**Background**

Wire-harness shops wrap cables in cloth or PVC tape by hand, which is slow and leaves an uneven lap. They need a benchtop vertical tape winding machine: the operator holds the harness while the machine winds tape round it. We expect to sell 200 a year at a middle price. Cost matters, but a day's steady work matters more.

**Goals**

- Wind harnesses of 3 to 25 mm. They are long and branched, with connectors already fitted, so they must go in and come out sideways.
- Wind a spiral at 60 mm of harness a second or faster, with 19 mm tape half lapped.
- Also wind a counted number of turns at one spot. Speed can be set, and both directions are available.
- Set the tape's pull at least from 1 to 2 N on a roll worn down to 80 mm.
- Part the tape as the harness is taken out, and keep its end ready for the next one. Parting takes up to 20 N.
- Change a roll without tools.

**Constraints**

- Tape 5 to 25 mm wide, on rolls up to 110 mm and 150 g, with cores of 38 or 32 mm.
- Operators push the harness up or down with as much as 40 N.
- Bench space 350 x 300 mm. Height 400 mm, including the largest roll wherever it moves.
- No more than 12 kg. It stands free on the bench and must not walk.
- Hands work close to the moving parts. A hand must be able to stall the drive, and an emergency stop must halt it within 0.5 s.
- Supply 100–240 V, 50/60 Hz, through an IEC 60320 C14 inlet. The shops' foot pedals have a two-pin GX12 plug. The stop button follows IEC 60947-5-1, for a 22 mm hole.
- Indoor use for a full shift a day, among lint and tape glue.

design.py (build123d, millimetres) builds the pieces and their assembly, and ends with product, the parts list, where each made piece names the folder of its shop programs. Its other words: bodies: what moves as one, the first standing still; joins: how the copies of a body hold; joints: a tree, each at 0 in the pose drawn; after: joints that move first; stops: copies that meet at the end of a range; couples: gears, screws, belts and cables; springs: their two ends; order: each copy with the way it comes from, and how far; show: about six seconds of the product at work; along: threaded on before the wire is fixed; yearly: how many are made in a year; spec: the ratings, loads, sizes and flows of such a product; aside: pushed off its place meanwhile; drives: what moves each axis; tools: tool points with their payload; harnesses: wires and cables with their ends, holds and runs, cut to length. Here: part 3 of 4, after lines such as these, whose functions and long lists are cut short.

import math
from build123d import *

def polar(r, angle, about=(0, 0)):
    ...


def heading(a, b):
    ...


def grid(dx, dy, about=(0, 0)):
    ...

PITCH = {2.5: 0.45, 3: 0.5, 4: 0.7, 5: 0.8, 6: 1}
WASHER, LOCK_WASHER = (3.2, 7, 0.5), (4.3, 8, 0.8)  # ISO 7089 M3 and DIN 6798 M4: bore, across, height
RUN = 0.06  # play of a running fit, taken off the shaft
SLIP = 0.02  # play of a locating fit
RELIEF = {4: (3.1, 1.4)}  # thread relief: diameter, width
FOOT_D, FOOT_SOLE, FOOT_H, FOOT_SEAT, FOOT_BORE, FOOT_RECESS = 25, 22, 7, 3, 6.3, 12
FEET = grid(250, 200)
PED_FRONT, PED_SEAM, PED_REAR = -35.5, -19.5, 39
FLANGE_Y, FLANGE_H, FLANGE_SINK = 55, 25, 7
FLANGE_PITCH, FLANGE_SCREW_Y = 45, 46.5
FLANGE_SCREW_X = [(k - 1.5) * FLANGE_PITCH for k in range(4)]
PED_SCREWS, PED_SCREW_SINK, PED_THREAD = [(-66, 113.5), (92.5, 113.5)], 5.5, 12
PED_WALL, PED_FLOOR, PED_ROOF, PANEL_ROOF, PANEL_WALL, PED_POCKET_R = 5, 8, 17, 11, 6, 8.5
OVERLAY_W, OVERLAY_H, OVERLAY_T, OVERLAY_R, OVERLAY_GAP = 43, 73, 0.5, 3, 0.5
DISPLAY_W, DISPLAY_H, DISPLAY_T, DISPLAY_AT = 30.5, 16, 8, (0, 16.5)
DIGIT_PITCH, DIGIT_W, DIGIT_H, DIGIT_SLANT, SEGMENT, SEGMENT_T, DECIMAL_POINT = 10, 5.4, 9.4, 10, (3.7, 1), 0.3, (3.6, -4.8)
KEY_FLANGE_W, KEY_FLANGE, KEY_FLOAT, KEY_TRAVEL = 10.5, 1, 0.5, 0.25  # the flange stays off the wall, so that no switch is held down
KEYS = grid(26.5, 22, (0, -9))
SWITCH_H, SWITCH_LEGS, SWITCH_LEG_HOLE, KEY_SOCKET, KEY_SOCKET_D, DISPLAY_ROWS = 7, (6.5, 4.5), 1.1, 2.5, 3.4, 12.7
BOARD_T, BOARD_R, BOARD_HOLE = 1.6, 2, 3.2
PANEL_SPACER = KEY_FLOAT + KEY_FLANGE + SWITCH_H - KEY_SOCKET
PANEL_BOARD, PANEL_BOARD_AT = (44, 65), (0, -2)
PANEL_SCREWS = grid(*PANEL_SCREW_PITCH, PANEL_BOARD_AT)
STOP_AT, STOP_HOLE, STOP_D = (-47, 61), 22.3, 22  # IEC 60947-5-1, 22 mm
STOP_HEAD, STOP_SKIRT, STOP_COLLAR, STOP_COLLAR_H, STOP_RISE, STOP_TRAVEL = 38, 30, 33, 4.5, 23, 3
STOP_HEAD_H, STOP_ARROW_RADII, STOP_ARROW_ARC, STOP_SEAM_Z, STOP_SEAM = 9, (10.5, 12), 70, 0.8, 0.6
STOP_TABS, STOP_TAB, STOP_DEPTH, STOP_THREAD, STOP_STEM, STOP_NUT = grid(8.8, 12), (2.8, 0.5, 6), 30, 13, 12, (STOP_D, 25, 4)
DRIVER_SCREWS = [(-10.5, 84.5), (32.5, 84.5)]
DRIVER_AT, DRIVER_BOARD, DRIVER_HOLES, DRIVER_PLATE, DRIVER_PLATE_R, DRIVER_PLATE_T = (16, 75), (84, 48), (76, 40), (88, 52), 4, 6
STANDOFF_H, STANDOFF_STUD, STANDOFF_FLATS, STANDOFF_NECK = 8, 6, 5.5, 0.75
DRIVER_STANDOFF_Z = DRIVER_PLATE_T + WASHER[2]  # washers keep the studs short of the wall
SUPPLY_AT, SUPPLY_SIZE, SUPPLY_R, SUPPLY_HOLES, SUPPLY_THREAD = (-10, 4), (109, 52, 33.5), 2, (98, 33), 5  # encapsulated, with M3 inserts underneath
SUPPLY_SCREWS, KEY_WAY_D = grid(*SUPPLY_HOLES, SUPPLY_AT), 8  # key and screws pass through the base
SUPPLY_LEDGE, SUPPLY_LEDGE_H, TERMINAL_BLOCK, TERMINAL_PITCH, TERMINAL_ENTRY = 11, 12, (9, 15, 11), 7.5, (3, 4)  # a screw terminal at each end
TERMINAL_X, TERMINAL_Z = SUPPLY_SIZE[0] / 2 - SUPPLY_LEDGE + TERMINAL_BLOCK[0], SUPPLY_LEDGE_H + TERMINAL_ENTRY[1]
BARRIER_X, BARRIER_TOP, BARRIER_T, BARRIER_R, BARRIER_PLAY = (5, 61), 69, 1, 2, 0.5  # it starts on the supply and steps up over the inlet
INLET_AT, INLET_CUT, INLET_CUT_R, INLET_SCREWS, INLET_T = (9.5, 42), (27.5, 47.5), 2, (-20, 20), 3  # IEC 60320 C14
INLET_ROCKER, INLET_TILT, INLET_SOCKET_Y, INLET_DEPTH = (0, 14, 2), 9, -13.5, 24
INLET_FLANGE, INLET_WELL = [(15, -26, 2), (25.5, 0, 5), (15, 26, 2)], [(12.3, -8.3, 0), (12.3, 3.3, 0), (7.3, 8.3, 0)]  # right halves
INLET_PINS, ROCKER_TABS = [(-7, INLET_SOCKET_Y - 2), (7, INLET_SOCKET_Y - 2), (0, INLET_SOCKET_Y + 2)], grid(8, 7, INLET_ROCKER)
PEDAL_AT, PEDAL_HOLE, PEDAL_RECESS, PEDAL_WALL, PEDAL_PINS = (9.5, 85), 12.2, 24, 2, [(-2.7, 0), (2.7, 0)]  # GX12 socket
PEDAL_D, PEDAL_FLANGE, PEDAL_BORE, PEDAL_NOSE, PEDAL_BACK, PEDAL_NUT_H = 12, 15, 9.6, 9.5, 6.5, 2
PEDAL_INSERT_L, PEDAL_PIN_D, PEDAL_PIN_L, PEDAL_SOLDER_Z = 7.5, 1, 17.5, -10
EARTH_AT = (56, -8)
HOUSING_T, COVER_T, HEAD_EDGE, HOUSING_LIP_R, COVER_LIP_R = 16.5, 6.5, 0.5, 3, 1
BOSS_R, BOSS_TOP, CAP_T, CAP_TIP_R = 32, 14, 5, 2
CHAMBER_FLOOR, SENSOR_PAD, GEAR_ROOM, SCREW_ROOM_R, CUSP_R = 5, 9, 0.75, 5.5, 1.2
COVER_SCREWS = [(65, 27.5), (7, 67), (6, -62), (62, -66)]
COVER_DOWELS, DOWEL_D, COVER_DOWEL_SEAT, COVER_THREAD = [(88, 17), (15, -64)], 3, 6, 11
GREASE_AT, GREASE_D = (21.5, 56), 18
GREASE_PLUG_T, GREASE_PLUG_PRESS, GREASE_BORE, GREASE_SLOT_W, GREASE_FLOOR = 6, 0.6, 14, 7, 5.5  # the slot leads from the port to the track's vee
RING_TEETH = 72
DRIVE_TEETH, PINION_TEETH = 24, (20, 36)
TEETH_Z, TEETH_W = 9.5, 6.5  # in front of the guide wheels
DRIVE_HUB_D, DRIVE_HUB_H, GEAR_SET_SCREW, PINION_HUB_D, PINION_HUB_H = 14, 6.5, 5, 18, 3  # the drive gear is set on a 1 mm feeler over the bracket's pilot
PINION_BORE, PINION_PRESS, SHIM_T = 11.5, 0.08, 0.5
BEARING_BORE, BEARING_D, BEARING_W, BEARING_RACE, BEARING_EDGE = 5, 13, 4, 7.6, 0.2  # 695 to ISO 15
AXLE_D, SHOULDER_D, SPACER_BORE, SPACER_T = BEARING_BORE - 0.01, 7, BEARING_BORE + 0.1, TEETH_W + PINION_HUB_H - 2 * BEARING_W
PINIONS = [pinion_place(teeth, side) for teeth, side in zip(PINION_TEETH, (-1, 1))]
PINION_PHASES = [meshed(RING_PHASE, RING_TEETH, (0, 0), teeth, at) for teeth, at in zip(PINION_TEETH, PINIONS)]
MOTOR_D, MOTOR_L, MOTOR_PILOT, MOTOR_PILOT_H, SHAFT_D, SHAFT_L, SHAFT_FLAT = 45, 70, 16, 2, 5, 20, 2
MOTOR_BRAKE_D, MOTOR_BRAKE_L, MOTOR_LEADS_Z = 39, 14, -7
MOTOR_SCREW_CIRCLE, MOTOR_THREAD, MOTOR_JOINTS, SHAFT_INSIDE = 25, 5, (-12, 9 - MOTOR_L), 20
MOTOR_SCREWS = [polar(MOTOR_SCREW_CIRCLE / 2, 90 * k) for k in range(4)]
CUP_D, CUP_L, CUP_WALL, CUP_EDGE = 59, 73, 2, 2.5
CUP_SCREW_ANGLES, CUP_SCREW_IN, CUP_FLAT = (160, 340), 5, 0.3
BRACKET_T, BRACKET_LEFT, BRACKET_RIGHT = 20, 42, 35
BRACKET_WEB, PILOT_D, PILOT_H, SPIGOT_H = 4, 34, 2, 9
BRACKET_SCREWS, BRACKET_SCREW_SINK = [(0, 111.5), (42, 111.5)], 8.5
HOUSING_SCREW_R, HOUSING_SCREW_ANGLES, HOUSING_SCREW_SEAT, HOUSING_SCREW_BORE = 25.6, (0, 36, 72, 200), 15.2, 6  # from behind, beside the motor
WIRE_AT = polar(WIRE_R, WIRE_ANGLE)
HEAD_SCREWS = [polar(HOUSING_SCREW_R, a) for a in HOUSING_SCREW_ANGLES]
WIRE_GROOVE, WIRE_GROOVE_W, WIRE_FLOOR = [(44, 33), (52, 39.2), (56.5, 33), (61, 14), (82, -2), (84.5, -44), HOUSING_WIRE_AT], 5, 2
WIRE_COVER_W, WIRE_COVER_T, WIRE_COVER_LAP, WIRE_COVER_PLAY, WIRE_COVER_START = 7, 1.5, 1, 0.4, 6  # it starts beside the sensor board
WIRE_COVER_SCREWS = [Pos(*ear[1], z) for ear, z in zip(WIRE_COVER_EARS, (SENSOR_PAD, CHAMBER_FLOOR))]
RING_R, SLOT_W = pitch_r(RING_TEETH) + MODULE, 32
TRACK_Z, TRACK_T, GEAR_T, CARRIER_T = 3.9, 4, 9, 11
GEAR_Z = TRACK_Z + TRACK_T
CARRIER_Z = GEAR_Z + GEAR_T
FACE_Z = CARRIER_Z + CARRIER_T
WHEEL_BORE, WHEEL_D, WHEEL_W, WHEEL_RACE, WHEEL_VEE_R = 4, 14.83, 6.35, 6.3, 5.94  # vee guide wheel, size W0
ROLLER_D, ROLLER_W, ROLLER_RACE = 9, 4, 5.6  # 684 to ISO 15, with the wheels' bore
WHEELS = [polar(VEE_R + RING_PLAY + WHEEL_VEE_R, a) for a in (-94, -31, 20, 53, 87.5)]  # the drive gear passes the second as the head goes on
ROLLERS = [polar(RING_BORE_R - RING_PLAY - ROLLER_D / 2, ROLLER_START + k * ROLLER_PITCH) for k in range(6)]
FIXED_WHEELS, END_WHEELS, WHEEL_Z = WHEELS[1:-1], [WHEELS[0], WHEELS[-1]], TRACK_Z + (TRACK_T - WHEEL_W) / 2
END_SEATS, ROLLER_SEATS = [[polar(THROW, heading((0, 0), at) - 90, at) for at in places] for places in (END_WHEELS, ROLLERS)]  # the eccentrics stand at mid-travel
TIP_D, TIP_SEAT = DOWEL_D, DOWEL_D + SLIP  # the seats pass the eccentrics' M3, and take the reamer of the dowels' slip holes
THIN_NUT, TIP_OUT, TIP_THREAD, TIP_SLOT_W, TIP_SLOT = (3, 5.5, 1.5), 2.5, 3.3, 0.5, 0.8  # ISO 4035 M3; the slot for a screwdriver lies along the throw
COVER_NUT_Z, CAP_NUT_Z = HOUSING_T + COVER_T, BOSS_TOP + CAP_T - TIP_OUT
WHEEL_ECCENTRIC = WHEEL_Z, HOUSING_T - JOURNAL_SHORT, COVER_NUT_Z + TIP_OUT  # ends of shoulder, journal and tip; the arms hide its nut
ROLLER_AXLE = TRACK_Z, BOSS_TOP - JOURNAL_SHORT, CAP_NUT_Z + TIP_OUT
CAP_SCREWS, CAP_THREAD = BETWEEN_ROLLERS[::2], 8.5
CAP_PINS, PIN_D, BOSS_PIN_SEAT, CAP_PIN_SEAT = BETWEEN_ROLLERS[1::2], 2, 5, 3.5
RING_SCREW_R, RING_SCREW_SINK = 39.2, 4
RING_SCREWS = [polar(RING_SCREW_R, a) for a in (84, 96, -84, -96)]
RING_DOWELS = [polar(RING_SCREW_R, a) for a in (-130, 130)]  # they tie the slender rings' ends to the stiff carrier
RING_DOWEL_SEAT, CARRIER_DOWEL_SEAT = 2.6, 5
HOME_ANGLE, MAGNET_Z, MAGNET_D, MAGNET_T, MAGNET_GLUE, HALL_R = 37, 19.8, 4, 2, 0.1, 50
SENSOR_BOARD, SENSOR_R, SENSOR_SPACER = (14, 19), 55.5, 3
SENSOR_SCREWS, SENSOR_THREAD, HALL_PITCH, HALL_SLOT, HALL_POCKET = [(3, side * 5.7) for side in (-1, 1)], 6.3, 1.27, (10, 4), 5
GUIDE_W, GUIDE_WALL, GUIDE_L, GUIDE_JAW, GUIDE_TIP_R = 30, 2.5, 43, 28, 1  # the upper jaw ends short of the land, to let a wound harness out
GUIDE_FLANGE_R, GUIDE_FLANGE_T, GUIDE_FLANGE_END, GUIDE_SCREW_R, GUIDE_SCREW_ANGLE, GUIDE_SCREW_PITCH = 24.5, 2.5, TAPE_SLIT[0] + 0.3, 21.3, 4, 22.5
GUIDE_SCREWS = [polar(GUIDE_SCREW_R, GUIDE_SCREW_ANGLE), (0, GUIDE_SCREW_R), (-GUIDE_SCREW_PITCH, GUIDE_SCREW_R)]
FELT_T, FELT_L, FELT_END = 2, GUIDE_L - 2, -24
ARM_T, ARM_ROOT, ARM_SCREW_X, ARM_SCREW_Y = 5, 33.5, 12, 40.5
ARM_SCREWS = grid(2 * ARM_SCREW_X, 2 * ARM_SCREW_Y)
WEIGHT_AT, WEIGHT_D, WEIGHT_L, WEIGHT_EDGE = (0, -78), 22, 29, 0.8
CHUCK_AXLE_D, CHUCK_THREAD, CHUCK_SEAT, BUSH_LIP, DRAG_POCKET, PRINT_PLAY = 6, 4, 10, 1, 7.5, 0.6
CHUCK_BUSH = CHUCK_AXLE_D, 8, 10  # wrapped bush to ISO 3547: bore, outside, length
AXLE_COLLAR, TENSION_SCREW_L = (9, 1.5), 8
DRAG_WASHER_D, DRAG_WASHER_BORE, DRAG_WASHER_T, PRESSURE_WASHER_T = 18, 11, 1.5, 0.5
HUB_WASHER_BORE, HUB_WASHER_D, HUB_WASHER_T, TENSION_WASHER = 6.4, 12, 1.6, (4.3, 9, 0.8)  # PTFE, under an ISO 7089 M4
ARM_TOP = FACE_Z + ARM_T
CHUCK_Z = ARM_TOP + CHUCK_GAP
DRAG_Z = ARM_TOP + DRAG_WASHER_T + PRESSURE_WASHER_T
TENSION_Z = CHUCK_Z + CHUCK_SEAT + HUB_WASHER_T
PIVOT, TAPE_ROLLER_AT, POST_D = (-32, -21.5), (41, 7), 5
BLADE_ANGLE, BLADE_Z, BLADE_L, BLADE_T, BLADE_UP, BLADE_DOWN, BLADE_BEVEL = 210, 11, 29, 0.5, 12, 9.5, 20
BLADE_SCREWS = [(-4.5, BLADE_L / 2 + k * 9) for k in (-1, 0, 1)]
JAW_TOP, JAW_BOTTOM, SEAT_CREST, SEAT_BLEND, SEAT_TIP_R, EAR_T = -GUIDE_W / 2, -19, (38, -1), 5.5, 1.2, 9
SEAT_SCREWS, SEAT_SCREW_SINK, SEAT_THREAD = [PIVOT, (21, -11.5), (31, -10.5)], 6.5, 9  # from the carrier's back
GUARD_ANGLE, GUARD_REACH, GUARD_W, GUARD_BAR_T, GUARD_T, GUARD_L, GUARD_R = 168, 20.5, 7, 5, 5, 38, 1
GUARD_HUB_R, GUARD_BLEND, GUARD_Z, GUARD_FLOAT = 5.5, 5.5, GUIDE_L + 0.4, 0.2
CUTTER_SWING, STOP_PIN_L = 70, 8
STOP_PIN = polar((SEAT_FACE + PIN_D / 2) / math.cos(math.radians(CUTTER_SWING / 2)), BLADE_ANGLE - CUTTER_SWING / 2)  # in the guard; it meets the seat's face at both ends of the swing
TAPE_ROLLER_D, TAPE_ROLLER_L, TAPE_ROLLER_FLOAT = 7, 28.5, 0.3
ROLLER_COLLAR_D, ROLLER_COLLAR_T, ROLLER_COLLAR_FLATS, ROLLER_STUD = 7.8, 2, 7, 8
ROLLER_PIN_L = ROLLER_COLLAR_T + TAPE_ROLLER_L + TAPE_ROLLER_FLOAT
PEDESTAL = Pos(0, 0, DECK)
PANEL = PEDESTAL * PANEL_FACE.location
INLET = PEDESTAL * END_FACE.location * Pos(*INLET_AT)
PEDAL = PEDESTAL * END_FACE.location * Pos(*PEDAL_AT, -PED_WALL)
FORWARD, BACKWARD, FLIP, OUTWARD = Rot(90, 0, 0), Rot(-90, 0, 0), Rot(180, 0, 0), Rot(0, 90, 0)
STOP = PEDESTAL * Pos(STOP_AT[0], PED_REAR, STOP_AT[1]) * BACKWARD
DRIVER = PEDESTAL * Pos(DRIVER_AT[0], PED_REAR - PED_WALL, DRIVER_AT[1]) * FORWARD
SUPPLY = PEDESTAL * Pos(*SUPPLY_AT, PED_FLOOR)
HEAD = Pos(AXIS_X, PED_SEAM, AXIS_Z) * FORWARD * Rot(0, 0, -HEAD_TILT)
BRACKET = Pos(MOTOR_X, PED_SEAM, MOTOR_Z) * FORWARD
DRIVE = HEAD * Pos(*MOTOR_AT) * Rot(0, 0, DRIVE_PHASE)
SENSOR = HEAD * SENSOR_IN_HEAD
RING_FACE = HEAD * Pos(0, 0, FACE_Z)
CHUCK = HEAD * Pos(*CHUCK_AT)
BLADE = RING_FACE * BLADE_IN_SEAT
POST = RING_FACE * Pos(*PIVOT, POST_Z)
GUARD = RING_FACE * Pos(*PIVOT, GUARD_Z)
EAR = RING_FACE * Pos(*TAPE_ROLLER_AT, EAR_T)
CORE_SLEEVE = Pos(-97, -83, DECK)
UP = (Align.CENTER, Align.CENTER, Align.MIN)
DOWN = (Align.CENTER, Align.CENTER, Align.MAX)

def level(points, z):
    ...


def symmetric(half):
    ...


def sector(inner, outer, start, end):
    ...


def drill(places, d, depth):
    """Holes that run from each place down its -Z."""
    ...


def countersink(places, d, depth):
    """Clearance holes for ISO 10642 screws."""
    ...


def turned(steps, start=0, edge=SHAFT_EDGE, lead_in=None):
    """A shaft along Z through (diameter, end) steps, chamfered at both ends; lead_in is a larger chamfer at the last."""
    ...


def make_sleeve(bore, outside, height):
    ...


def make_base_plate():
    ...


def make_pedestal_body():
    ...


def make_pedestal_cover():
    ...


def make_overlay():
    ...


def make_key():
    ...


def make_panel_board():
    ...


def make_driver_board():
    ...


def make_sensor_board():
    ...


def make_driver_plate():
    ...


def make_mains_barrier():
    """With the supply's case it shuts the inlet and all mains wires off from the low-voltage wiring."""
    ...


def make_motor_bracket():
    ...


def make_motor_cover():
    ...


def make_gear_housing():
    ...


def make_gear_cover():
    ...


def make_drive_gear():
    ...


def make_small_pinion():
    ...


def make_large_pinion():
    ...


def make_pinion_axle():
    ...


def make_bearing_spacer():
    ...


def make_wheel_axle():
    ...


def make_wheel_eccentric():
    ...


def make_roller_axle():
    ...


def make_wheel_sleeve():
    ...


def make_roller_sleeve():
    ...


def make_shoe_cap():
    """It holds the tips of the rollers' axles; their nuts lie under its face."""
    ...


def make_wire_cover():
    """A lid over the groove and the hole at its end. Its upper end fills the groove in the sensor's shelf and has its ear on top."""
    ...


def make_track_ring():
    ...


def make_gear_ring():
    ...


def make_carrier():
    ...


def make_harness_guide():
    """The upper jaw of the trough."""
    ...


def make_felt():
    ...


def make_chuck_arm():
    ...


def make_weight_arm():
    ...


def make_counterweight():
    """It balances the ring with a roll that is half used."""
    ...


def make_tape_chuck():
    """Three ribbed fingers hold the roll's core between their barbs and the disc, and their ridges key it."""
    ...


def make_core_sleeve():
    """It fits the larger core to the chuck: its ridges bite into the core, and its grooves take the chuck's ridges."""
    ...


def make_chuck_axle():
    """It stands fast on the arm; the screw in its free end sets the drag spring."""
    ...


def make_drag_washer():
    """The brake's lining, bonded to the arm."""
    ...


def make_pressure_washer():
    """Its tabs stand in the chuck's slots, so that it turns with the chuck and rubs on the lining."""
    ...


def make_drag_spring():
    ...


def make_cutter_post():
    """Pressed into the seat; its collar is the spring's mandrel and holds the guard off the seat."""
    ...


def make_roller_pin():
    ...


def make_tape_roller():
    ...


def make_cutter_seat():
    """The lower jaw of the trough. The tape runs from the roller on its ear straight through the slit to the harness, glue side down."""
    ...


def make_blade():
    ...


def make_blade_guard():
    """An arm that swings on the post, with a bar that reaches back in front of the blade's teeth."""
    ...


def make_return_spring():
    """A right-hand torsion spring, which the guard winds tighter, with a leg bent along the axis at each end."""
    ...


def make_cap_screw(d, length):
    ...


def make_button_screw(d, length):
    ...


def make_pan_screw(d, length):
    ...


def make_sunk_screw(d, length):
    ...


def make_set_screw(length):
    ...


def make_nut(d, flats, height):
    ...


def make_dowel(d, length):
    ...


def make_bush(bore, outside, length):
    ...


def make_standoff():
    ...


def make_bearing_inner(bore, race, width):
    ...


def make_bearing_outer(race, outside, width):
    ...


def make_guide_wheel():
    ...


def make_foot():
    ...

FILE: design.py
def make_motor():
    with BuildPart() as motor:
        add(turned([(MOTOR_BRAKE_D, -MOTOR_L), (MOTOR_D, 0), (MOTOR_PILOT - SLIP, MOTOR_PILOT_H)], -MOTOR_L - MOTOR_BRAKE_L, 0.5))
        with Locations(*[(0, 0, z) for z in MOTOR_JOINTS]):  # joints of the end shields
            add(make_sleeve(MOTOR_D - 0.6, MOTOR_D + 1, 0.5), mode=Mode.SUBTRACT)
        drill([Pos(0, 0, MOTOR_PILOT_H)], SHAFT_D + RUN, MOTOR_PILOT_H + SHAFT_INSIDE)
        drill(level(MOTOR_SCREWS, 0), 3, MOTOR_THREAD)
    return motor.part


def make_motor_shaft():
    with BuildPart() as shaft:
        add(turned([(SHAFT_D - 0.01, SHAFT_L)], -SHAFT_INSIDE))
        with Locations((SHAFT_FLAT + SHAFT_D / 2, 0, SHAFT_L)):
            Box(SHAFT_D, SHAFT_D, 15, align=DOWN, mode=Mode.SUBTRACT)
    return shaft.part


def make_grease_plug():
    with BuildPart() as plug:
        add(turned([(GREASE_D + GREASE_PLUG_PRESS, GREASE_PLUG_T)], edge=0.5))
        with Locations((GREASE_D / 2 - 2.5, 0, 0)):  # notch to prise it out
            Box(1.5, 5, 2.5, align=UP, mode=Mode.SUBTRACT)
    return plug.part


def make_magnet():
    return turned([(MAGNET_D, MAGNET_T)], edge=0.2)


def make_hall_switch():
    """A flat three-lead package that stands on the sensor board, level with the magnet."""
    middle = MAGNET_Z - SENSOR_PAD - SENSOR_SPACER - BOARD_T
    with BuildPart() as switch:
        with Locations((0, 0, middle)):
            Box(1.5, 4, 3)
        with GridLocations(0, HALL_PITCH, 1, 3):
            Box(0.4, 0.45, middle, align=UP)
    return switch.part


def make_display():
    """Three digits, raised on two socket strips to the overlay."""
    face = PANEL_SPACER + PANEL_WALL - OVERLAY_T
    with BuildPart() as display:
        with Locations((0, 0, face)):
            Box(DISPLAY_W, DISPLAY_H, DISPLAY_T, align=DOWN)
        with GridLocations(0, DISPLAY_ROWS, 1, 2):
            Box(15.2, 2.5, face - DISPLAY_T, align=UP)
        extrude(Plane.XY.offset(face) * digit_segments(), -SEGMENT_T, mode=Mode.SUBTRACT)
    return display.part


def digit_segments():
    lean = math.tan(math.radians(DIGIT_SLANT))
    with BuildSketch() as segments:
        with GridLocations(DIGIT_PITCH, 0, 3, 1):
            with Locations(*[(lean * y, y) for y in (-DIGIT_H / 2, 0, DIGIT_H / 2)]):
                Rectangle(*SEGMENT)
            with Locations(*[(x + lean * y, y) for x, y in grid(DIGIT_W, DIGIT_H / 2)]):
                Rectangle(*SEGMENT, rotation=90 - DIGIT_SLANT)
            with Locations(DECIMAL_POINT):
                Circle(SEGMENT[1] / 2)
    return segments.sketch


def make_display_segments():
    with BuildPart() as segments:
        extrude(digit_segments(), -SEGMENT_T)
    return segments.part


def make_key_switch():
    with BuildPart() as switch:
        Box(6, 6, 3.1, align=UP)
        Box(5.7, 5.7, 3.5, align=UP)
        with Locations(*level(grid(4.56, 4.56), 3.5)):  # pegs that rivet the steel cover on
            Cylinder(0.42, 0.2, align=UP)
        drill([Pos(0, 0, 3.5)], 3.7, 1.3)
        with Locations(*level(grid(*SWITCH_LEGS), 1.3)):
            Box(1, 0.7, 0.3, align=DOWN)
            Box(0.3, 0.7, 4.8, align=DOWN)
    return switch.part


def make_key_switch_button():
    return turned([(3.5, SWITCH_H)], 2.7, 0.15)


def make_stop_body():
    with BuildPart() as body:
        add(turned([(STOP_D - 2, -STOP_THREAD), (STOP_D, 0), (STOP_COLLAR, STOP_COLLAR_H)], -STOP_DEPTH, 0.6))
        with Locations((0, 0, STOP_SEAM_Z)):  # seam between the collar and its seating ring
            add(make_sleeve(STOP_COLLAR - 2 * STOP_SEAM, STOP_COLLAR + 1, STOP_SEAM), mode=Mode.SUBTRACT)
        drill([Pos(0, 0, STOP_COLLAR_H)], STOP_SKIRT + 0.3, STOP_TRAVEL + 0.5)
        drill([Pos(0, 0, STOP_COLLAR_H)], STOP_STEM + 0.2, 16)
        with Locations(*level(STOP_TABS, -STOP_DEPTH)):  # solder tabs of the two NC contacts
            Box(*STOP_TAB, align=DOWN)
    return body.part


def make_stop_head():
    with BuildPart() as head:
        with Locations((0, 0, STOP_RISE)):
            Cylinder(STOP_HEAD / 2, STOP_HEAD_H, align=DOWN)
        fillet(head.edges().group_by(Axis.Z)[-1], 4.5)
        fillet(head.edges().group_by(Axis.Z)[0], 1.5)
        add(turned([(STOP_STEM, STOP_COLLAR_H - 0.5), (STOP_SKIRT, STOP_RISE - 5)], -7))
        with BuildSketch(Plane.XY.offset(STOP_RISE)):  # moulded arrows: turn to release
            for a in (0, 120, 240):
                add(sector(*STOP_ARROW_RADII, a, a + STOP_ARROW_ARC))
                with Locations(polar(sum(STOP_ARROW_RADII) / 2, a)):
                    RegularPolygon(2.5, 3, rotation=a + 30)
        extrude(amount=-0.5, mode=Mode.SUBTRACT)
    return head.part


def make_inlet():
    fuse_y, well = 0.3, 16.5
    with BuildPart() as inlet:
        extrude(symmetric(INLET_FLANGE), INLET_T)
        with BuildSketch():
            RectangleRounded(INLET_CUT[0] - 0.4, INLET_CUT[1] - 0.4, 2.3)
        extrude(amount=-INLET_DEPTH)
        with BuildSketch(Plane.XY.offset(INLET_T)):
            with Locations((0, INLET_SOCKET_Y)):
                add(symmetric(INLET_WELL))
        extrude(amount=-well, mode=Mode.SUBTRACT)
        with Locations(*level(INLET_PINS, INLET_T - well)):
            Box(2, 4, 15, align=UP)
        with Locations(*level(INLET_PINS + ROCKER_TABS, -INLET_DEPTH)):  # 4.8 tabs
            Box(0.8, 4.8, 8, align=DOWN)
        with Locations((0, INLET_ROCKER[1], INLET_T)):
            Box(19.2, 13, 9, align=DOWN, mode=Mode.SUBTRACT)
        countersink([Pos(x, 0, INLET_T) for x in INLET_SCREWS], 3, INLET_T)
        with BuildSketch(Plane.XY.offset(INLET_T)):  # fuse drawer
            with Locations((0, fuse_y)):
                Rectangle(24, 8)
                Rectangle(23, 7, mode=Mode.SUBTRACT)
            with Locations((0, fuse_y - 3)):
                Rectangle(7, 2)
        extrude(amount=-1.5, mode=Mode.SUBTRACT)
    return inlet.part


def make_inlet_rocker():
    with BuildPart() as rocker:
        with BuildSketch(Plane.XZ):
            Polygon((-8.8, 3.2), (0, 1.8), (8.8, 3.2), (8.2, -3), (-8.2, -3), align=None)
        extrude(amount=6.3, both=True)
    return rocker.part


def make_pedal_socket():
    with BuildPart() as socket:
        add(turned([(PEDAL_D, -2), (PEDAL_FLANGE, 0), (PEDAL_D, PEDAL_NOSE)], -PEDAL_BACK, 0.4))
        Hole(PEDAL_BORE / 2)
        with Locations((0, PEDAL_BORE / 2)):  # keyway
            Box(2.2, 1.2, PEDAL_NOSE, align=UP, mode=Mode.SUBTRACT)
    return socket.part


def make_pedal_socket_insert():
    with BuildPart() as insert:
        with Locations((0, 0, -PEDAL_BACK)):
            Cylinder((PEDAL_BORE - RUN) / 2, PEDAL_INSERT_L, align=UP)
        drill(level(PEDAL_PINS, PEDAL_INSERT_L - PEDAL_BACK), PEDAL_PIN_D - 0.03, PEDAL_INSERT_L)  # the pins are pressed in
    return insert.part


def make_pedal_socket_pins():
    with BuildPart() as pins:
        with Locations(*level(PEDAL_PINS, PEDAL_SOLDER_Z)):
            Cylinder(PEDAL_PIN_D / 2, PEDAL_PIN_L, align=UP)
            Cylinder(0.32, 3, align=UP, mode=Mode.SUBTRACT)  # solder cups
        chamfer(pins.faces().group_by(Axis.Z)[-1].edges(), 0.2)
    return pins.part


def make_pedal_socket_nut():
    with BuildPart() as nut:
        with Locations((0, 0, PEDAL_WALL)):
            add(make_nut(PEDAL_D, 14, PEDAL_NUT_H))
    return nut.part


def make_power_supply():
    """Potted in a plastic case, with the mains terminals at +X and 24 V at -X."""
    length, width, height = SUPPLY_SIZE
    with BuildPart() as supply:
        for long, high in ((length, SUPPLY_LEDGE_H), (length - 2 * SUPPLY_LEDGE, height)):
            with BuildSketch():
                RectangleRounded(long, width, SUPPLY_R)
            extrude(amount=high)
        with Locations((0, 0, SUPPLY_LEDGE_H)), PolarLocations(TERMINAL_X, 2):
            Box(*TERMINAL_BLOCK, align=(Align.MAX, Align.CENTER, Align.MIN))
        poles = [Rot(0, 0, a) * Pos(TERMINAL_X, side * TERMINAL_PITCH / 2) for a in (0, 180) for side in (-1, 1)]
        drill([p * Pos(0, 0, TERMINAL_Z) * OUTWARD for p in poles], TERMINAL_ENTRY[0], TERMINAL_BLOCK[0] - 1)
        drill([p * Pos(-TERMINAL_BLOCK[0] / 2, 0, SUPPLY_LEDGE_H + TERMINAL_BLOCK[2]) for p in poles], 4, 2)  # wells of the clamping screws
        drill([Pos(*p) * FLIP for p in grid(*SUPPLY_HOLES)], 3, SUPPLY_THREAD)
    return supply.part


# ---- The machine

if __name__ == "__main__":
    foot, key, standoff, roller_axle, pinion_axle = make_foot(), make_key(), make_standoff(), make_roller_axle(), make_pinion_axle()
    key_switch, key_switch_button = make_key_switch(), make_key_switch_button()
    bearing_inner, bearing_outer = make_bearing_inner(BEARING_BORE, BEARING_RACE, BEARING_W), make_bearing_outer(BEARING_RACE, BEARING_D, BEARING_W)
    roller_inner, roller_outer = make_bearing_inner(WHEEL_BORE, ROLLER_RACE, ROLLER_W), make_bearing_outer(ROLLER_RACE, ROLLER_D, ROLLER_W)
    wheel_inner, guide_wheel, wheel_axle, wheel_eccentric = make_bearing_inner(WHEEL_BORE, WHEEL_RACE, WHEEL_W), make_guide_wheel(), make_wheel_axle(), make_wheel_eccentric()
    wheel_sleeve, roller_sleeve, thin_nut, shoe_dowel = make_wheel_sleeve(), make_roller_sleeve(), make_nut(*THIN_NUT), make_dowel(PIN_D, 8)
    panel_spacer, sensor_spacer, pinion_shim = make_sleeve(3.2, 6, PANEL_SPACER), make_sleeve(3.2, 6, SENSOR_SPACER), make_sleeve(BEARING_BORE + RUN, SHOULDER_D, SHIM_T)
    foot_screw, flange_screw, pedestal_screw, bracket_screw = make_button_screw(6, 10), make_cap_screw(6, 25), make_cap_screw(5, 20), make_cap_screw(5, 40)
    board_screw, spacer_screw, panel_screw, plate_screw, blade_screw = make_pan_screw(3, 6), make_pan_screw(3, 10), make_pan_screw(3, 12), make_pan_screw(4, 10), make_pan_screw(2.5, 4)
    motor_screw, inlet_screw, ring_screw, cap_screw, guide_screw = make_sunk_screw(3, 10), make_sunk_screw(3, 8), make_cap_screw(3, 20), make_sunk_screw(2.5, 12), make_sunk_screw(2.5, 8)
    arm_screw, cover_screw, washer, bearing_spacer = make_sunk_screw(4, 12), make_sunk_screw(4, 16), make_sleeve(*WASHER), make_bearing_spacer()
    supply_screw, seat_screw, post_screw = make_sunk_screw(3, 12), make_cap_screw(3, 12), make_button_screw(3, 6)
    cover_dowel, ring_dowel, chuck_bush = make_dowel(DOWEL_D, 10), make_dowel(DOWEL_D, 16), make_bush(*CHUCK_BUSH)
    panel_board_z = -PANEL_WALL - PANEL_SPACER
    pinion_bearings = [HEAD * Pos(*p, z) for p in PINIONS for z in (TEETH_Z - PINION_HUB_H, TEETH_Z + TEETH_W - BEARING_W)]
    wheels, rollers = [HEAD * p for p in level(WHEELS, WHEEL_Z)], [HEAD * p for p in level(ROLLERS, TRACK_Z)]
    standoffs = [DRIVER * p for p in level(grid(*DRIVER_HOLES), DRIVER_STANDOFF_Z)]

    assembly = Compound(children=[
        Pos(0, 0, FOOT_H) * make_base_plate(),  # Base plate-1
        *[p * foot for p in level(FEET, 0)],  # Foot
        *[p * FLIP * foot_screw for p in level(FEET, FOOT_H - FOOT_SEAT)],  # Foot screw
        PEDESTAL * make_pedestal_body(),  # Pedestal body-1
        PEDESTAL * make_pedestal_cover(),  # Pedestal cover-1
        *[PEDESTAL * Pos(x, side * FLANGE_SCREW_Y, FLANGE_H - FLANGE_SINK) * flange_screw for side in (1, -1) for x in FLANGE_SCREW_X],  # Flange screw
        *[PEDESTAL * Pos(x, PED_FRONT + PED_SCREW_SINK, z) * FORWARD * pedestal_screw for x, z in PED_SCREWS],  # Pedestal screw
        CORE_SLEEVE * make_core_sleeve(),  # Core sleeve-1

        PANEL * Pos(0, 0, -2 * OVERLAY_T) * make_overlay(),  # Overlay-1
        *[PANEL * p * key for p in level(KEYS, -PANEL_WALL - KEY_FLOAT - KEY_FLANGE)],  # Key
        PANEL * Pos(*PANEL_BOARD_AT, panel_board_z - BOARD_T) * make_panel_board(),  # Panel board-1
        PANEL * Pos(*DISPLAY_AT, panel_board_z) * make_display(),  # Display-1
        PANEL * Pos(*DISPLAY_AT, -OVERLAY_T) * make_display_segments(),  # Display segments-1
        *[PANEL * p * key_switch for p in level(KEYS, panel_board_z)],  # Key switch
        *[PANEL * p * key_switch_button for p in level(KEYS, panel_board_z)],  # Key switch button
        *[PANEL * p * panel_spacer for p in level(PANEL_SCREWS, panel_board_z)],  # Panel spacer
        *[PANEL * p * FLIP * panel_screw for p in level(PANEL_SCREWS, panel_board_z - BOARD_T)],  # Panel screw

        STOP * make_stop_body(),  # Emergency stop-1
        STOP * make_stop_head(),  # Emergency stop head-1
        STOP * Pos(0, 0, -PED_WALL - STOP_NUT[2]) * make_nut(*STOP_NUT),  # Emergency stop nut-1
        DRIVER * make_driver_plate(),  # Driver plate-1
        *[PEDESTAL * Pos(x, PED_REAR, z) * BACKWARD * plate_screw for x, z in DRIVER_SCREWS],  # Driver plate screw
        DRIVER * Pos(0, 0, DRIVER_STANDOFF_Z + STANDOFF_H) * make_driver_board(),  # Driver board-1
        *[DRIVER * p * washer for p in level(grid(*DRIVER_HOLES), DRIVER_PLATE_T)],  # Standoff washer
        *[p * standoff for p in standoffs],  # Standoff
        *[p * Pos(0, 0, STANDOFF_H + BOARD_T) * board_screw for p in standoffs],  # Board screw
        SUPPLY * make_power_supply(),  # Power supply-1
        *[PEDESTAL * p * FLIP * supply_screw for p in level(SUPPLY_SCREWS, 0)],  # Supply screw
        PEDESTAL * Pos(0, PED_REAR - PED_WALL - BARRIER_PLAY) * FORWARD * make_mains_barrier(),  # Mains barrier-1
        INLET * make_inlet(),  # Mains inlet-1
        INLET * Pos(*INLET_ROCKER) * Rot(0, -INLET_TILT, 0) * make_inlet_rocker(),  # Mains rocker-1
        *[INLET * Pos(x, 0, INLET_T) * inlet_screw for x in INLET_SCREWS],  # Inlet screw
        PEDAL * make_pedal_socket(),  # Pedal socket-1
        PEDAL * make_pedal_socket_insert(),  # Pedal socket insert-1
        PEDAL * make_pedal_socket_pins(),  # Pedal socket pins-1
        PEDAL * make_pedal_socket_nut(),  # Pedal socket nut-1
        PEDESTAL * Pos(*EARTH_AT, PED_FLOOR) * make_sleeve(*LOCK_WASHER),  # Earth washer-1
        PEDESTAL * Pos(*EARTH_AT, PED_FLOOR + LOCK_WASHER[2]) * make_pan_screw(4, 8),  # Earth screw-1

        BRACKET * make_motor_bracket(),  # Motor bracket-1
        *[PEDESTAL * Pos(x, PED_REAR - BRACKET_SCREW_SINK, z) * BACKWARD * bracket_screw for x, z in BRACKET_SCREWS],  # Bracket screw
        BRACKET * Pos(0, 0, -BRACKET_WEB) * make_motor(),  # Motor-1
        DRIVE * Pos(0, 0, -BRACKET_WEB) * make_motor_shaft(),  # Motor shaft-1
        *[BRACKET * p * motor_screw for p in level(MOTOR_SCREWS, PILOT_H)],  # Motor screw
        BRACKET * Pos(0, 0, -BRACKET_T) * make_motor_cover(),  # Motor cover-1
        *[BRACKET * Rot(0, 0, a) * Pos(CUP_D / 2 - CUP_FLAT, 0, -BRACKET_T - CUP_SCREW_IN) * OUTWARD * board_screw for a in CUP_SCREW_ANGLES],  # Motor cover screw
        DRIVE * Pos(0, 0, TEETH_Z) * make_drive_gear(),  # Drive gear-1
        DRIVE * Pos(SHAFT_FLAT + GEAR_SET_SCREW, 0, TEETH_Z - DRIVE_HUB_H / 2) * OUTWARD * make_set_screw(GEAR_SET_SCREW),  # Gear set screw-1

        HEAD * make_gear_housing(),  # Gear housing-1
        *[BRACKET * p * FLIP * ring_screw for p in level(HEAD_SCREWS, -HOUSING_SCREW_SEAT)],  # Housing screw
        HEAD * Pos(0, 0, HOUSING_T) * make_gear_cover(),  # Gear cover-1
        *[HEAD * p * cover_screw for p in level(COVER_SCREWS[:-1], HOUSING_T + COVER_T)],  # Cover screw
        HEAD * Pos(*COVER_SCREWS[-1], HOUSING_T + COVER_T) * cover_screw,  # Lower cover screw-1
        *[HEAD * p * cover_dowel for p in level(COVER_DOWELS, HOUSING_T - COVER_DOWEL_SEAT)],  # Cover dowel
        HEAD * Pos(*GREASE_AT) * make_grease_plug(),  # Grease plug-1
        *[HEAD * p * pinion_axle for p in level(PINIONS, 0)],  # Pinion axle
        *[p * bearing_inner for p in pinion_bearings],  # Bearing inner
        *[p * bearing_outer for p in pinion_bearings],  # Bearing outer
        HEAD * Pos(*PINIONS[0], TEETH_Z) * Rot(0, 0, PINION_PHASES[0]) * make_small_pinion(),  # Small pinion-1
        HEAD * Pos(*PINIONS[1], TEETH_Z) * Rot(0, 0, PINION_PHASES[1]) * make_large_pinion(),  # Large pinion-1
        *[HEAD * p * pinion_shim for p in level(PINIONS, TEETH_Z + TEETH_W)],  # Pinion shim
        *[HEAD * p * bearing_spacer for p in level(PINIONS, TEETH_Z - PINION_HUB_H + BEARING_W)],  # Bearing spacer
        *[HEAD * p * wheel_axle for p in level(FIXED_WHEELS, 0)],  # Wheel axle
        *[HEAD * Pos(*seat) * Rot(0, 0, heading(seat, at)) * wheel_eccentric for seat, at in zip(END_SEATS, END_WHEELS)],  # Wheel eccentric
        *[p * wheel_inner for p in wheels],  # Guide wheel inner
        *[p * guide_wheel for p in wheels],  # Guide wheel outer
        *[p * Pos(0, 0, WHEEL_W) * wheel_sleeve for p in wheels],  # Wheel sleeve
        *[HEAD * Pos(*seat) * Rot(0, 0, heading(seat, at)) * roller_axle for seat, at in zip(ROLLER_SEATS, ROLLERS)],  # Roller axle
        *[p * roller_inner for p in rollers],  # Guide roller inner
        *[p * roller_outer for p in rollers],  # Guide roller outer
        *[p * Pos(0, 0, ROLLER_W) * roller_sleeve for p in rollers],  # Roller sleeve
        *[HEAD * p * thin_nut for p in level(END_SEATS, COVER_NUT_Z) + level(ROLLER_SEATS, CAP_NUT_Z)],  # Eccentric nut

        *[HEAD * p * shoe_dowel for p in level(CAP_PINS, BOSS_TOP - BOSS_PIN_SEAT)],  # Shoe dowel
        HEAD * Pos(0, 0, BOSS_TOP) * make_shoe_cap(),  # Shoe cap-1
        *[HEAD * p * cap_screw for p in level(CAP_SCREWS, BOSS_TOP + CAP_T)],  # Shoe cap screw
        *[SENSOR * p * sensor_spacer for p in level(SENSOR_SCREWS, 0)],  # Sensor spacer
        SENSOR * Pos(0, 0, SENSOR_SPACER) * make_sensor_board(),  # Sensor board-1
        SENSOR * Pos(HALL_R - SENSOR_R, 0, SENSOR_SPACER + BOARD_T) * make_hall_switch(),  # Hall switch-1
        *[SENSOR * p * spacer_screw for p in level(SENSOR_SCREWS, SENSOR_SPACER + BOARD_T)],  # Sensor screw
        HEAD * make_wire_cover(),  # Wire cover-1
        *[HEAD * p * Pos(0, 0, WIRE_COVER_T) * board_screw for p in WIRE_COVER_SCREWS],  # Wire cover screw

        HEAD * Pos(0, 0, TRACK_Z) * make_track_ring(),  # Track ring-1
        HEAD * Pos(0, 0, GEAR_Z) * make_gear_ring(),  # Gear ring-1
        HEAD * Pos(0, 0, CARRIER_Z) * make_carrier(),  # Carrier-1
        *[HEAD * p * ring_dowel for p in level(RING_DOWELS, GEAR_Z - RING_DOWEL_SEAT)],  # Ring dowel
        *[HEAD * p * ring_screw for p in level(RING_SCREWS, FACE_Z - RING_SCREW_SINK)],  # Ring screw
        HEAD * Rot(0, 0, HOME_ANGLE) * Pos(RING_R - MAGNET_T - MAGNET_GLUE, 0, MAGNET_Z) * OUTWARD * make_magnet(),  # Magnet-1
        RING_FACE * make_harness_guide(),  # Harness guide-1
        *[RING_FACE * p * guide_screw for p in level(GUIDE_SCREWS, GUIDE_FLANGE_T)],  # Guide screw
        RING_FACE * Pos(0, 0, (GUIDE_L - FELT_L) / 2) * make_felt(),  # Felt-1
        RING_FACE * make_chuck_arm(),  # Chuck arm-1
        RING_FACE * make_weight_arm(),  # Weight arm-1
        *[RING_FACE * p * arm_screw for p in level(ARM_SCREWS, ARM_T)],  # Arm screw
        RING_FACE * Pos(*WEIGHT_AT, ARM_T) * make_counterweight(),  # Counterweight-1
        RING_FACE * Pos(*WEIGHT_AT) * FLIP * make_sunk_screw(5, 16),  # Weight screw-1

        CHUCK * Pos(0, 0, CHUCK_Z) * make_tape_chuck(),  # Tape chuck-1
        CHUCK * Pos(0, 0, CHUCK_Z + CHUCK_SEAT) * FLIP * chuck_bush,  # Chuck bush-1
        CHUCK * Pos(0, 0, ARM_TOP) * make_chuck_axle(),  # Chuck axle-1
        CHUCK * Pos(0, 0, ARM_TOP) * make_drag_washer(),  # Drag washer-1
        CHUCK * Pos(0, 0, ARM_TOP + DRAG_WASHER_T) * make_pressure_washer(),  # Pressure washer-1
        CHUCK * Pos(0, 0, DRAG_Z) * make_drag_spring(),  # Drag spring-1
        CHUCK * Pos(0, 0, CHUCK_Z + CHUCK_SEAT) * make_sleeve(HUB_WASHER_BORE, HUB_WASHER_D, HUB_WASHER_T),  # Hub washer-1
        CHUCK * Pos(0, 0, TENSION_Z) * make_sleeve(*TENSION_WASHER),  # Tension washer-1
        CHUCK * Pos(0, 0, TENSION_Z + TENSION_WASHER[2]) * make_button_screw(CHUCK_THREAD, TENSION_SCREW_L),  # Tension screw-1
        CHUCK * Pos(0, 0, FACE_Z) * FLIP * make_sunk_screw(CHUCK_THREAD, 10),  # Axle screw-1

        RING_FACE * make_cutter_seat(),  # Cutter seat-1
        *[HEAD * p * FLIP * seat_screw for p in level(SEAT_SCREWS, CARRIER_Z + SEAT_SCREW_SINK)],  # Seat screw
        BLADE * OUTWARD * make_blade(),  # Blade-1
        *[BLADE * Pos(BLADE_T, *p) * OUTWARD * blade_screw for p in BLADE_SCREWS],  # Blade screw
        POST * make_cutter_post(),  # Cutter post-1
        POST * make_return_spring(),  # Return spring-1
        GUARD * make_blade_guard(),  # Blade guard-1
        GUARD * Pos(*STOP_PIN, GUARD_T - STOP_PIN_L) * make_dowel(PIN_D, STOP_PIN_L),  # Stop pin-1
        GUARD * Pos(0, 0, GUARD_T + GUARD_FLOAT) * washer,  # Guard washer-1
        GUARD * Pos(0, 0, GUARD_T + GUARD_FLOAT + WASHER[2]) * post_screw,  # Guard screw-1
        EAR * make_roller_pin(),  # Roller pin-1
        EAR * Pos(0, 0, ROLLER_COLLAR_T + TAPE_ROLLER_FLOAT / 2) * make_tape_roller(),  # Tape roller-1
        EAR * Pos(0, 0, ROLLER_PIN_L) * washer,  # Roller washer-1
        EAR * Pos(0, 0, ROLLER_PIN_L + WASHER[2]) * post_screw,  # Roller screw-1
    ])


def point(frame, *p):
    return [round(v, 3) for v in (frame * Pos(*p)).position]


def way(frame, *d):
    return [round(v, 6) for v in (frame * Pos(*d)).position - frame.position]


def copies(name, last, first=1):
    return [f"{name}-{k}" for k in range(first, last + 1)]


def put(names, direction, travel=40):
    return {"put": [names] if isinstance(names, str) else names, "from": direction, "travel": travel}


def group(name, first, *steps):
    return {"group": name, "steps": [{"put": [first]}, *steps]}


def thread(male, d, start, end, pitch=None):
    return {"male": male, "d": d, "pitch": pitch or PITCH[d], "from": list(start), "to": list(end)}


def bearing(k, name="Bearing"):
    return [f"{name} inner-{k}", f"{name} outer-{k}"]


def hinge(name, on, at, **more):
    """A joint parallel to the ring's axis."""
    return {"name": name, "type": "hinge", "on": on, "moves": name, "at": at, "axis": FRONT, **more}


def inside(*p):
    return point(PEDESTAL, *p)


def driver(ref):
    return {"board": "Driver board-1", "ref": ref}


def inlet_tab(at, out):
    return {"on": "Mains inlet-1", "by": "flag 4.8", "at": point(INLET, *at, -INLET_DEPTH - 7), "out": out}


def supply_terminal(side):
    return {"on": "Power supply-1", "by": "ferrule", "at": point(SUPPLY, side * TERMINAL_X, 0, TERMINAL_Z), "out": [side, 0, 0], "row": REAR, "pitch": TERMINAL_PITCH}


def straight_wires(first, second, size, *cores, amps=0.1):
    """Pin 1 to pin 1 and so on; each core is a net and a colour."""
    return [[net, f"{first}.{k}", f"{second}.{k}", f"{size} {colour}", amps] for k, (net, colour) in enumerate(cores, 1)]


def wound(turns):
    """Seen from the front the ring runs clockwise; the tape that it pays out turns the roller the same way and the chuck the other."""
    angle = -360 * turns
    return {"ring": angle, "chuck": -angle * USUAL_HARNESS_D / HALF_ROLL_D, "tape roller": angle * USUAL_HARNESS_D / TAPE_ROLLER_D}


def in_groove(corner):
    return point(HEAD, *WIRE_GROOVE[corner], (WIRE_FLOOR + CHAMBER_FLOOR) / 2)


def in_riser(across, y):
    return point(BRACKET, WIRE_AT[0] + across[0], y, across[1] - BRACKET_T / 2)


FRONT, REAR, ABOVE, BELOW, LEFT, RIGHT = [0, -1, 0], [0, 1, 0], [0, 0, 1], [0, 0, -1], [-1, 0, 0], [1, 0, 0]
PANEL_OUT, PANEL_IN = way(PANEL, 0, 0, 1), way(PANEL, 0, 0, -1)
ALUMINIUM, STAINLESS, HARD_ANODISED = "aluminium 6061-T6", "stainless steel 303", "#8c8472 anodised aluminium"
ALLOY_STEEL = "alloy steel 42CrMo4"  # as sold: quenched and tempered to 30 HRC
MOTOR_RATED, MOTOR_LIMITED, MOTOR_PEAK = 0.2, 0.3, 0.5  # N m: at 1.8 A, at the driver's limit of 2.7 A, and the motor's own most
GEAR_EFFICIENCY, RING_RPM = 0.9, 500
RATIO = RING_TEETH / DRIVE_TEETH
ROLL_KG, CUTTING_FORCE, HARNESS_PULL = 0.15, 20, 40
USUAL_HARNESS_D, HALF_ROLL_D = 14, 80

MADE = {
    "Base plate": ("mild steel S235", "#d5d9de paint"),
    "Pedestal body": (ALUMINIUM, "aluminium"),
    "Pedestal cover": (ALUMINIUM, "aluminium"),
    "Overlay": ("PC", "#b9b6c0 plastic"),
    "Key": ("PA12", "#dcdae0 plastic"),
    "Panel board": ("FR4", "green circuit board"),
    "Driver plate": (ALUMINIUM, "aluminium"),
    "Driver board": ("FR4", "green circuit board"),
    "Mains barrier": ("PC V0", "clear"),
    "Motor bracket": (ALUMINIUM, "aluminium"),
    "Motor cover": ("PA12", "#e6e9ee plastic"),
    "Drive gear": ("steel C45", "blackened steel"),
    "Gear housing": (ALUMINIUM, "aluminium"),
    "Gear cover": (ALUMINIUM, "aluminium"),
    "Roller axle": (STAINLESS, "stainless steel"),
    "Pinion axle": (STAINLESS, "stainless steel"),
    "Bearing spacer": (STAINLESS, "stainless steel"),
    "Small pinion": ("acetal (POM)", "white plastic"),
    "Large pinion": ("acetal (POM)", "white plastic"),
    "Wheel axle": (STAINLESS, "stainless steel"),
    "Wheel eccentric": (STAINLESS, "stainless steel"),
    "Shoe cap": (ALUMINIUM, "aluminium"),
    "Sensor board": ("FR4", "green circuit board"),
    "Track ring": (ALLOY_STEEL, "#77757a steel"),
    "Gear ring": ("aluminium 7075-T6", HARD_ANODISED),
    "Carrier": ("aluminium 7075-T6", HARD_ANODISED),
    "Harness guide": (ALUMINIUM, "aluminium"),
    "Felt": ("felt", "black felt"),
    "Chuck arm": (ALUMINIUM, "aluminium"),
    "Weight arm": (ALUMINIUM, "aluminium"),
    "Counterweight": (STAINLESS, "stainless steel"),
    "Tape chuck": ("PA12", "#f2d414 plastic"),
    "Core sleeve": ("PA12", "#f1eee8 plastic"),
    "Chuck axle": (ALLOY_STEEL, "nickel"),
    "Drag washer": ("phenolic laminate", "black plastic"),
    "Pressure washer": ("stainless steel 304", "stainless steel"),
    "Drag spring": ("spring steel", "steel"),
    "Cutter post": (STAINLESS, "stainless steel"),
    "Return spring": ("spring steel", "steel"),
    "Cutter seat": (ALUMINIUM, "aluminium"),
    "Blade": ("spring steel", "#5c5b5a steel"),
    "Blade guard": (ALUMINIUM, "aluminium"),
    "Tape roller": ("brass C360", "nickel"),
    "Roller pin": (ALLOY_STEEL, "nickel"),
    "Wheel sleeve": (STAINLESS, "stainless steel"),
    "Roller sleeve": (STAINLESS, "stainless steel"),
    "Wire cover": ("PA12", "white plastic"),
}
THREADS = {  # where made pieces screw together
    "Cutter seat": [thread(False, 4, (*TAPE_ROLLER_AT, EAR_T), (*TAPE_ROLLER_AT, 0))],
    "Roller pin": [thread(True, 4, (0, 0, -RELIEF[4][1]), (0, 0, -ROLLER_STUD))],
    **{name: [thread(True, TIP_D, (0, 0, tip - TIP_THREAD), (0, 0, tip))] for name, (*_, tip) in (("Wheel eccentric", WHEEL_ECCENTRIC), ("Roller axle", ROLLER_AXLE))},
}
BLACK_SCREWS = {
    "Foot screw": "ISO7380 M6x10", "Flange screw": "ISO4762 M6x25", "Pedestal screw": "ISO4762 M5x20", "Bracket screw": "ISO4762 M5x40", "Guard screw": "ISO7380 M3x6",
    "Inlet screw": "ISO10642 M3x8", "Motor screw": "ISO10642 M3x10", "Ring screw": "ISO4762 M3x20", "Housing screw": "ISO4762 M3x20", "Arm screw": "ISO10642 M4x12",
    "Cover screw": "ISO10642 M4x16", "Gear set screw": "ISO4026 M3x5", "Roller screw": "ISO7380 M3x6", "Seat screw": "ISO4762 M3x12", "Supply screw": "ISO10642 M3x12",
    "Guard washer": "ISO7089 M3",
}
BRIGHT_PARTS = {
    "Panel screw": "ISO7045 M3x12", "Board screw": "ISO7045 M3x6", "Motor cover screw": "ISO7045 M3x6", "Sensor screw": "ISO7045 M3x10", "Blade screw": "ISO7045 M2.5x4",
    "Driver plate screw": "ISO7045 M4x10", "Earth screw": "ISO7045 M4x8", "Tension washer": "ISO7089 M4", "Standoff washer": "ISO7089 M3", "Roller washer": "ISO7089 M3",
    "Lower cover screw": "ISO10642 M4x16", "Shoe cap screw": "ISO10642 M2.5x12", "Guide screw": "ISO10642 M2.5x8", "Weight screw": "ISO10642 M5x16", "Axle screw": "ISO10642 M4x10",
    "Cover dowel": "ISO2338 3x10", "Ring dowel": "ISO2338 3x16", "Shoe dowel": "ISO2338 2x8", "Wire cover screw": "ISO7045 M3x6", "Eccentric nut": "ISO4035 M3",
    "Bearing inner": "BEARING 695", "Bearing outer": "BEARING 695", "Guide roller inner": "BEARING 684", "Guide roller outer": "BEARING 684",
}
MOTOR_UNIT = "brushless motor 45 x 84, 24 V 34 W, 0.2 N m at 1600 rpm, with Hall sensors and a spring-applied holding brake of 0.32 N m"
STOP_UNIT = "emergency stop button 22 mm, low 38 mm head, twist release, 2 NC, 24 V 5 A"
SUPPLY_UNIT = "encapsulated power supply 100-240 V to 24 V, 3.75 A, 90 W, class II, with screw terminals, 109 x 52 x 33.5"
INLET_UNIT = "IEC appliance inlet with switch and fuse, C14, 10 A, screwed"
PEDAL_UNIT = "GX aviation connector, 12 mm panel socket, 2 pins, 125 V, 5 A"
SWITCH_UNIT = "tactile switch 6 x 6 x 7, through-hole, 1.6 N"
WHEEL_UNIT = "vee guide wheel W0, 90 degrees, double-row angular contact ball bearing 4 x 14.83 x 6.35, shielded, 650 N radial, 123 N axial"
BUSH_STRIP = "mild steel strip with sintered bronze and PTFE lining"
DISPLAY_UNIT = "LED display, three digits 0.4 inch, red, 2 V 10 mA, on socket strips"
WHEEL_AXLES = ["Wheel eccentric-1", *copies("Wheel axle", len(FIXED_WHEELS)), "Wheel eccentric-2"]
GUIDES = [(f"{name.lower()} {k}", f"{name} outer-{k}", at) for name, places in (("Guide wheel", WHEELS), ("Guide roller", ROLLERS)) for k, at in enumerate(places, 1)]  # body, copy, place

product = {
    "name": "Vertical tape winding machine",
    "yearly": 200,
    "pieces": {
        **{name: {"folder": name.lower().replace(" ", "_"), "material": material, "finish": finish, "threads": THREADS.get(name, [])} for name, (material, finish) in MADE.items()},
        **{name: {"bought": size, "finish": "blackened steel"} for name, size in BLACK_SCREWS.items()},
        **{name: {"bought": size, "finish": "stainless steel"} for name, size in BRIGHT_PARTS.items()},
        "Foot": {"bought": "rubber foot 25 x 7 with moulded-in washer, screw hole M6, 14 kg", "material": "rubber", "finish": "black rubber", "grams": 5},
        "Panel spacer": {"bought": "round spacer M3 x 6, bore 3.2, outside 6, nylon", "material": "pa6", "finish": "white plastic", "grams": 0.14},
        "Sensor spacer": {"bought": "round spacer M3 x 3, bore 3.2, outside 6, nylon", "material": "pa6", "finish": "white plastic", "grams": 0.07},
        "Standoff": {"bought": "male-female hexagon standoff M3 x 8 + 6, 5.5 across flats, brass", "material": "brass", "finish": "brass", "grams": 1.78,
                     "threads": [thread(True, 3, (0, 0, -STANDOFF_NECK), (0, 0, -STANDOFF_STUD)), thread(False, 3, (0, 0, STANDOFF_H), (0, 0, STANDOFF_H - STANDOFF_STUD))]},
        "Earth washer": {"bought": "serrated lock washer M4, DIN 6798 A", "material": "steel", "finish": "zinc steel", "grams": 0.15},
        "Stop pin": {"bought": "hardened dowel pin 2 m6 x 8, steel, ISO 8734", "material": "hardened steel, 60 HRC", "finish": "ground steel", "grams": 0.2},
        "Guide wheel inner": {"bought": WHEEL_UNIT, "material": "bearing steel, hardened and ground, 60 HRC", "finish": "ground steel", "grams": 0.9},
        "Guide wheel outer": {"bought": WHEEL_UNIT, "material": "bearing steel, hardened and ground, 60 HRC", "finish": "ground steel", "grams": 4.2},
        "Magnet": {"bought": "MAGNET 4x2", "finish": "nickel"},
        "Chuck bush": {"bought": "wrapped composite bush 6 x 8 x 10", "material": BUSH_STRIP, "finish": "tin-plated steel", "grams": 1.65},
        "Hub washer": {"bought": "ptfe washer M6, 6.4 x 12 x 1.6", "material": "PTFE", "finish": "white plastic", "grams": 0.28},
        # the patch holds 0.06 N m or more; through the PTFE washer the chuck drags on the head with 0.02
        "Tension screw": {"bought": "button head screw M4 x 8, ISO 7380, with nylon locking patch to DIN 267-28", "material": "stainless steel", "finish": "stainless steel", "grams": 1.1,
                          "threads": [thread(True, CHUCK_THREAD, (0, 0, 0), (0, 0, -TENSION_SCREW_L))]},
        "Pinion shim": {"bought": "shim ring 5 x 7 x 0.5", "material": "steel", "finish": "steel", "grams": 0.07},
        "Grease plug": {"bought": "rubber blanking plug 18 x 6", "material": "rubber NBR", "finish": "black rubber", "grams": 1.9},
        "Hall switch": {"bought": "Hall switch A1121, TO-92 flat, 9.5 mT, 5 V 4 mA", "material": "epoxy", "finish": "black plastic", "grams": 0.1},
        "Display": {"bought": DISPLAY_UNIT, "material": "epoxy", "finish": "black plastic", "grams": 5},
        "Display segments": {"bought": DISPLAY_UNIT, "material": "epoxy", "finish": "#8d8c94 plastic", "grams": 0.03},
        "Key switch": {"bought": SWITCH_UNIT, "material": "pa6", "finish": "black plastic", "grams": 0.25},
        "Key switch button": {"bought": SWITCH_UNIT, "material": "pom", "finish": "grey plastic", "grams": 0.058},
        "Emergency stop": {"bought": STOP_UNIT, "material": "pa6", "finish": "#f0a81c plastic", "grams": 16, "threads": [thread(True, STOP_D, (0, 0, -STOP_THREAD), (0, 0, 0), 1)]},
        "Emergency stop head": {"bought": STOP_UNIT, "material": "pa6", "finish": "#c0321e plastic", "grams": 12},
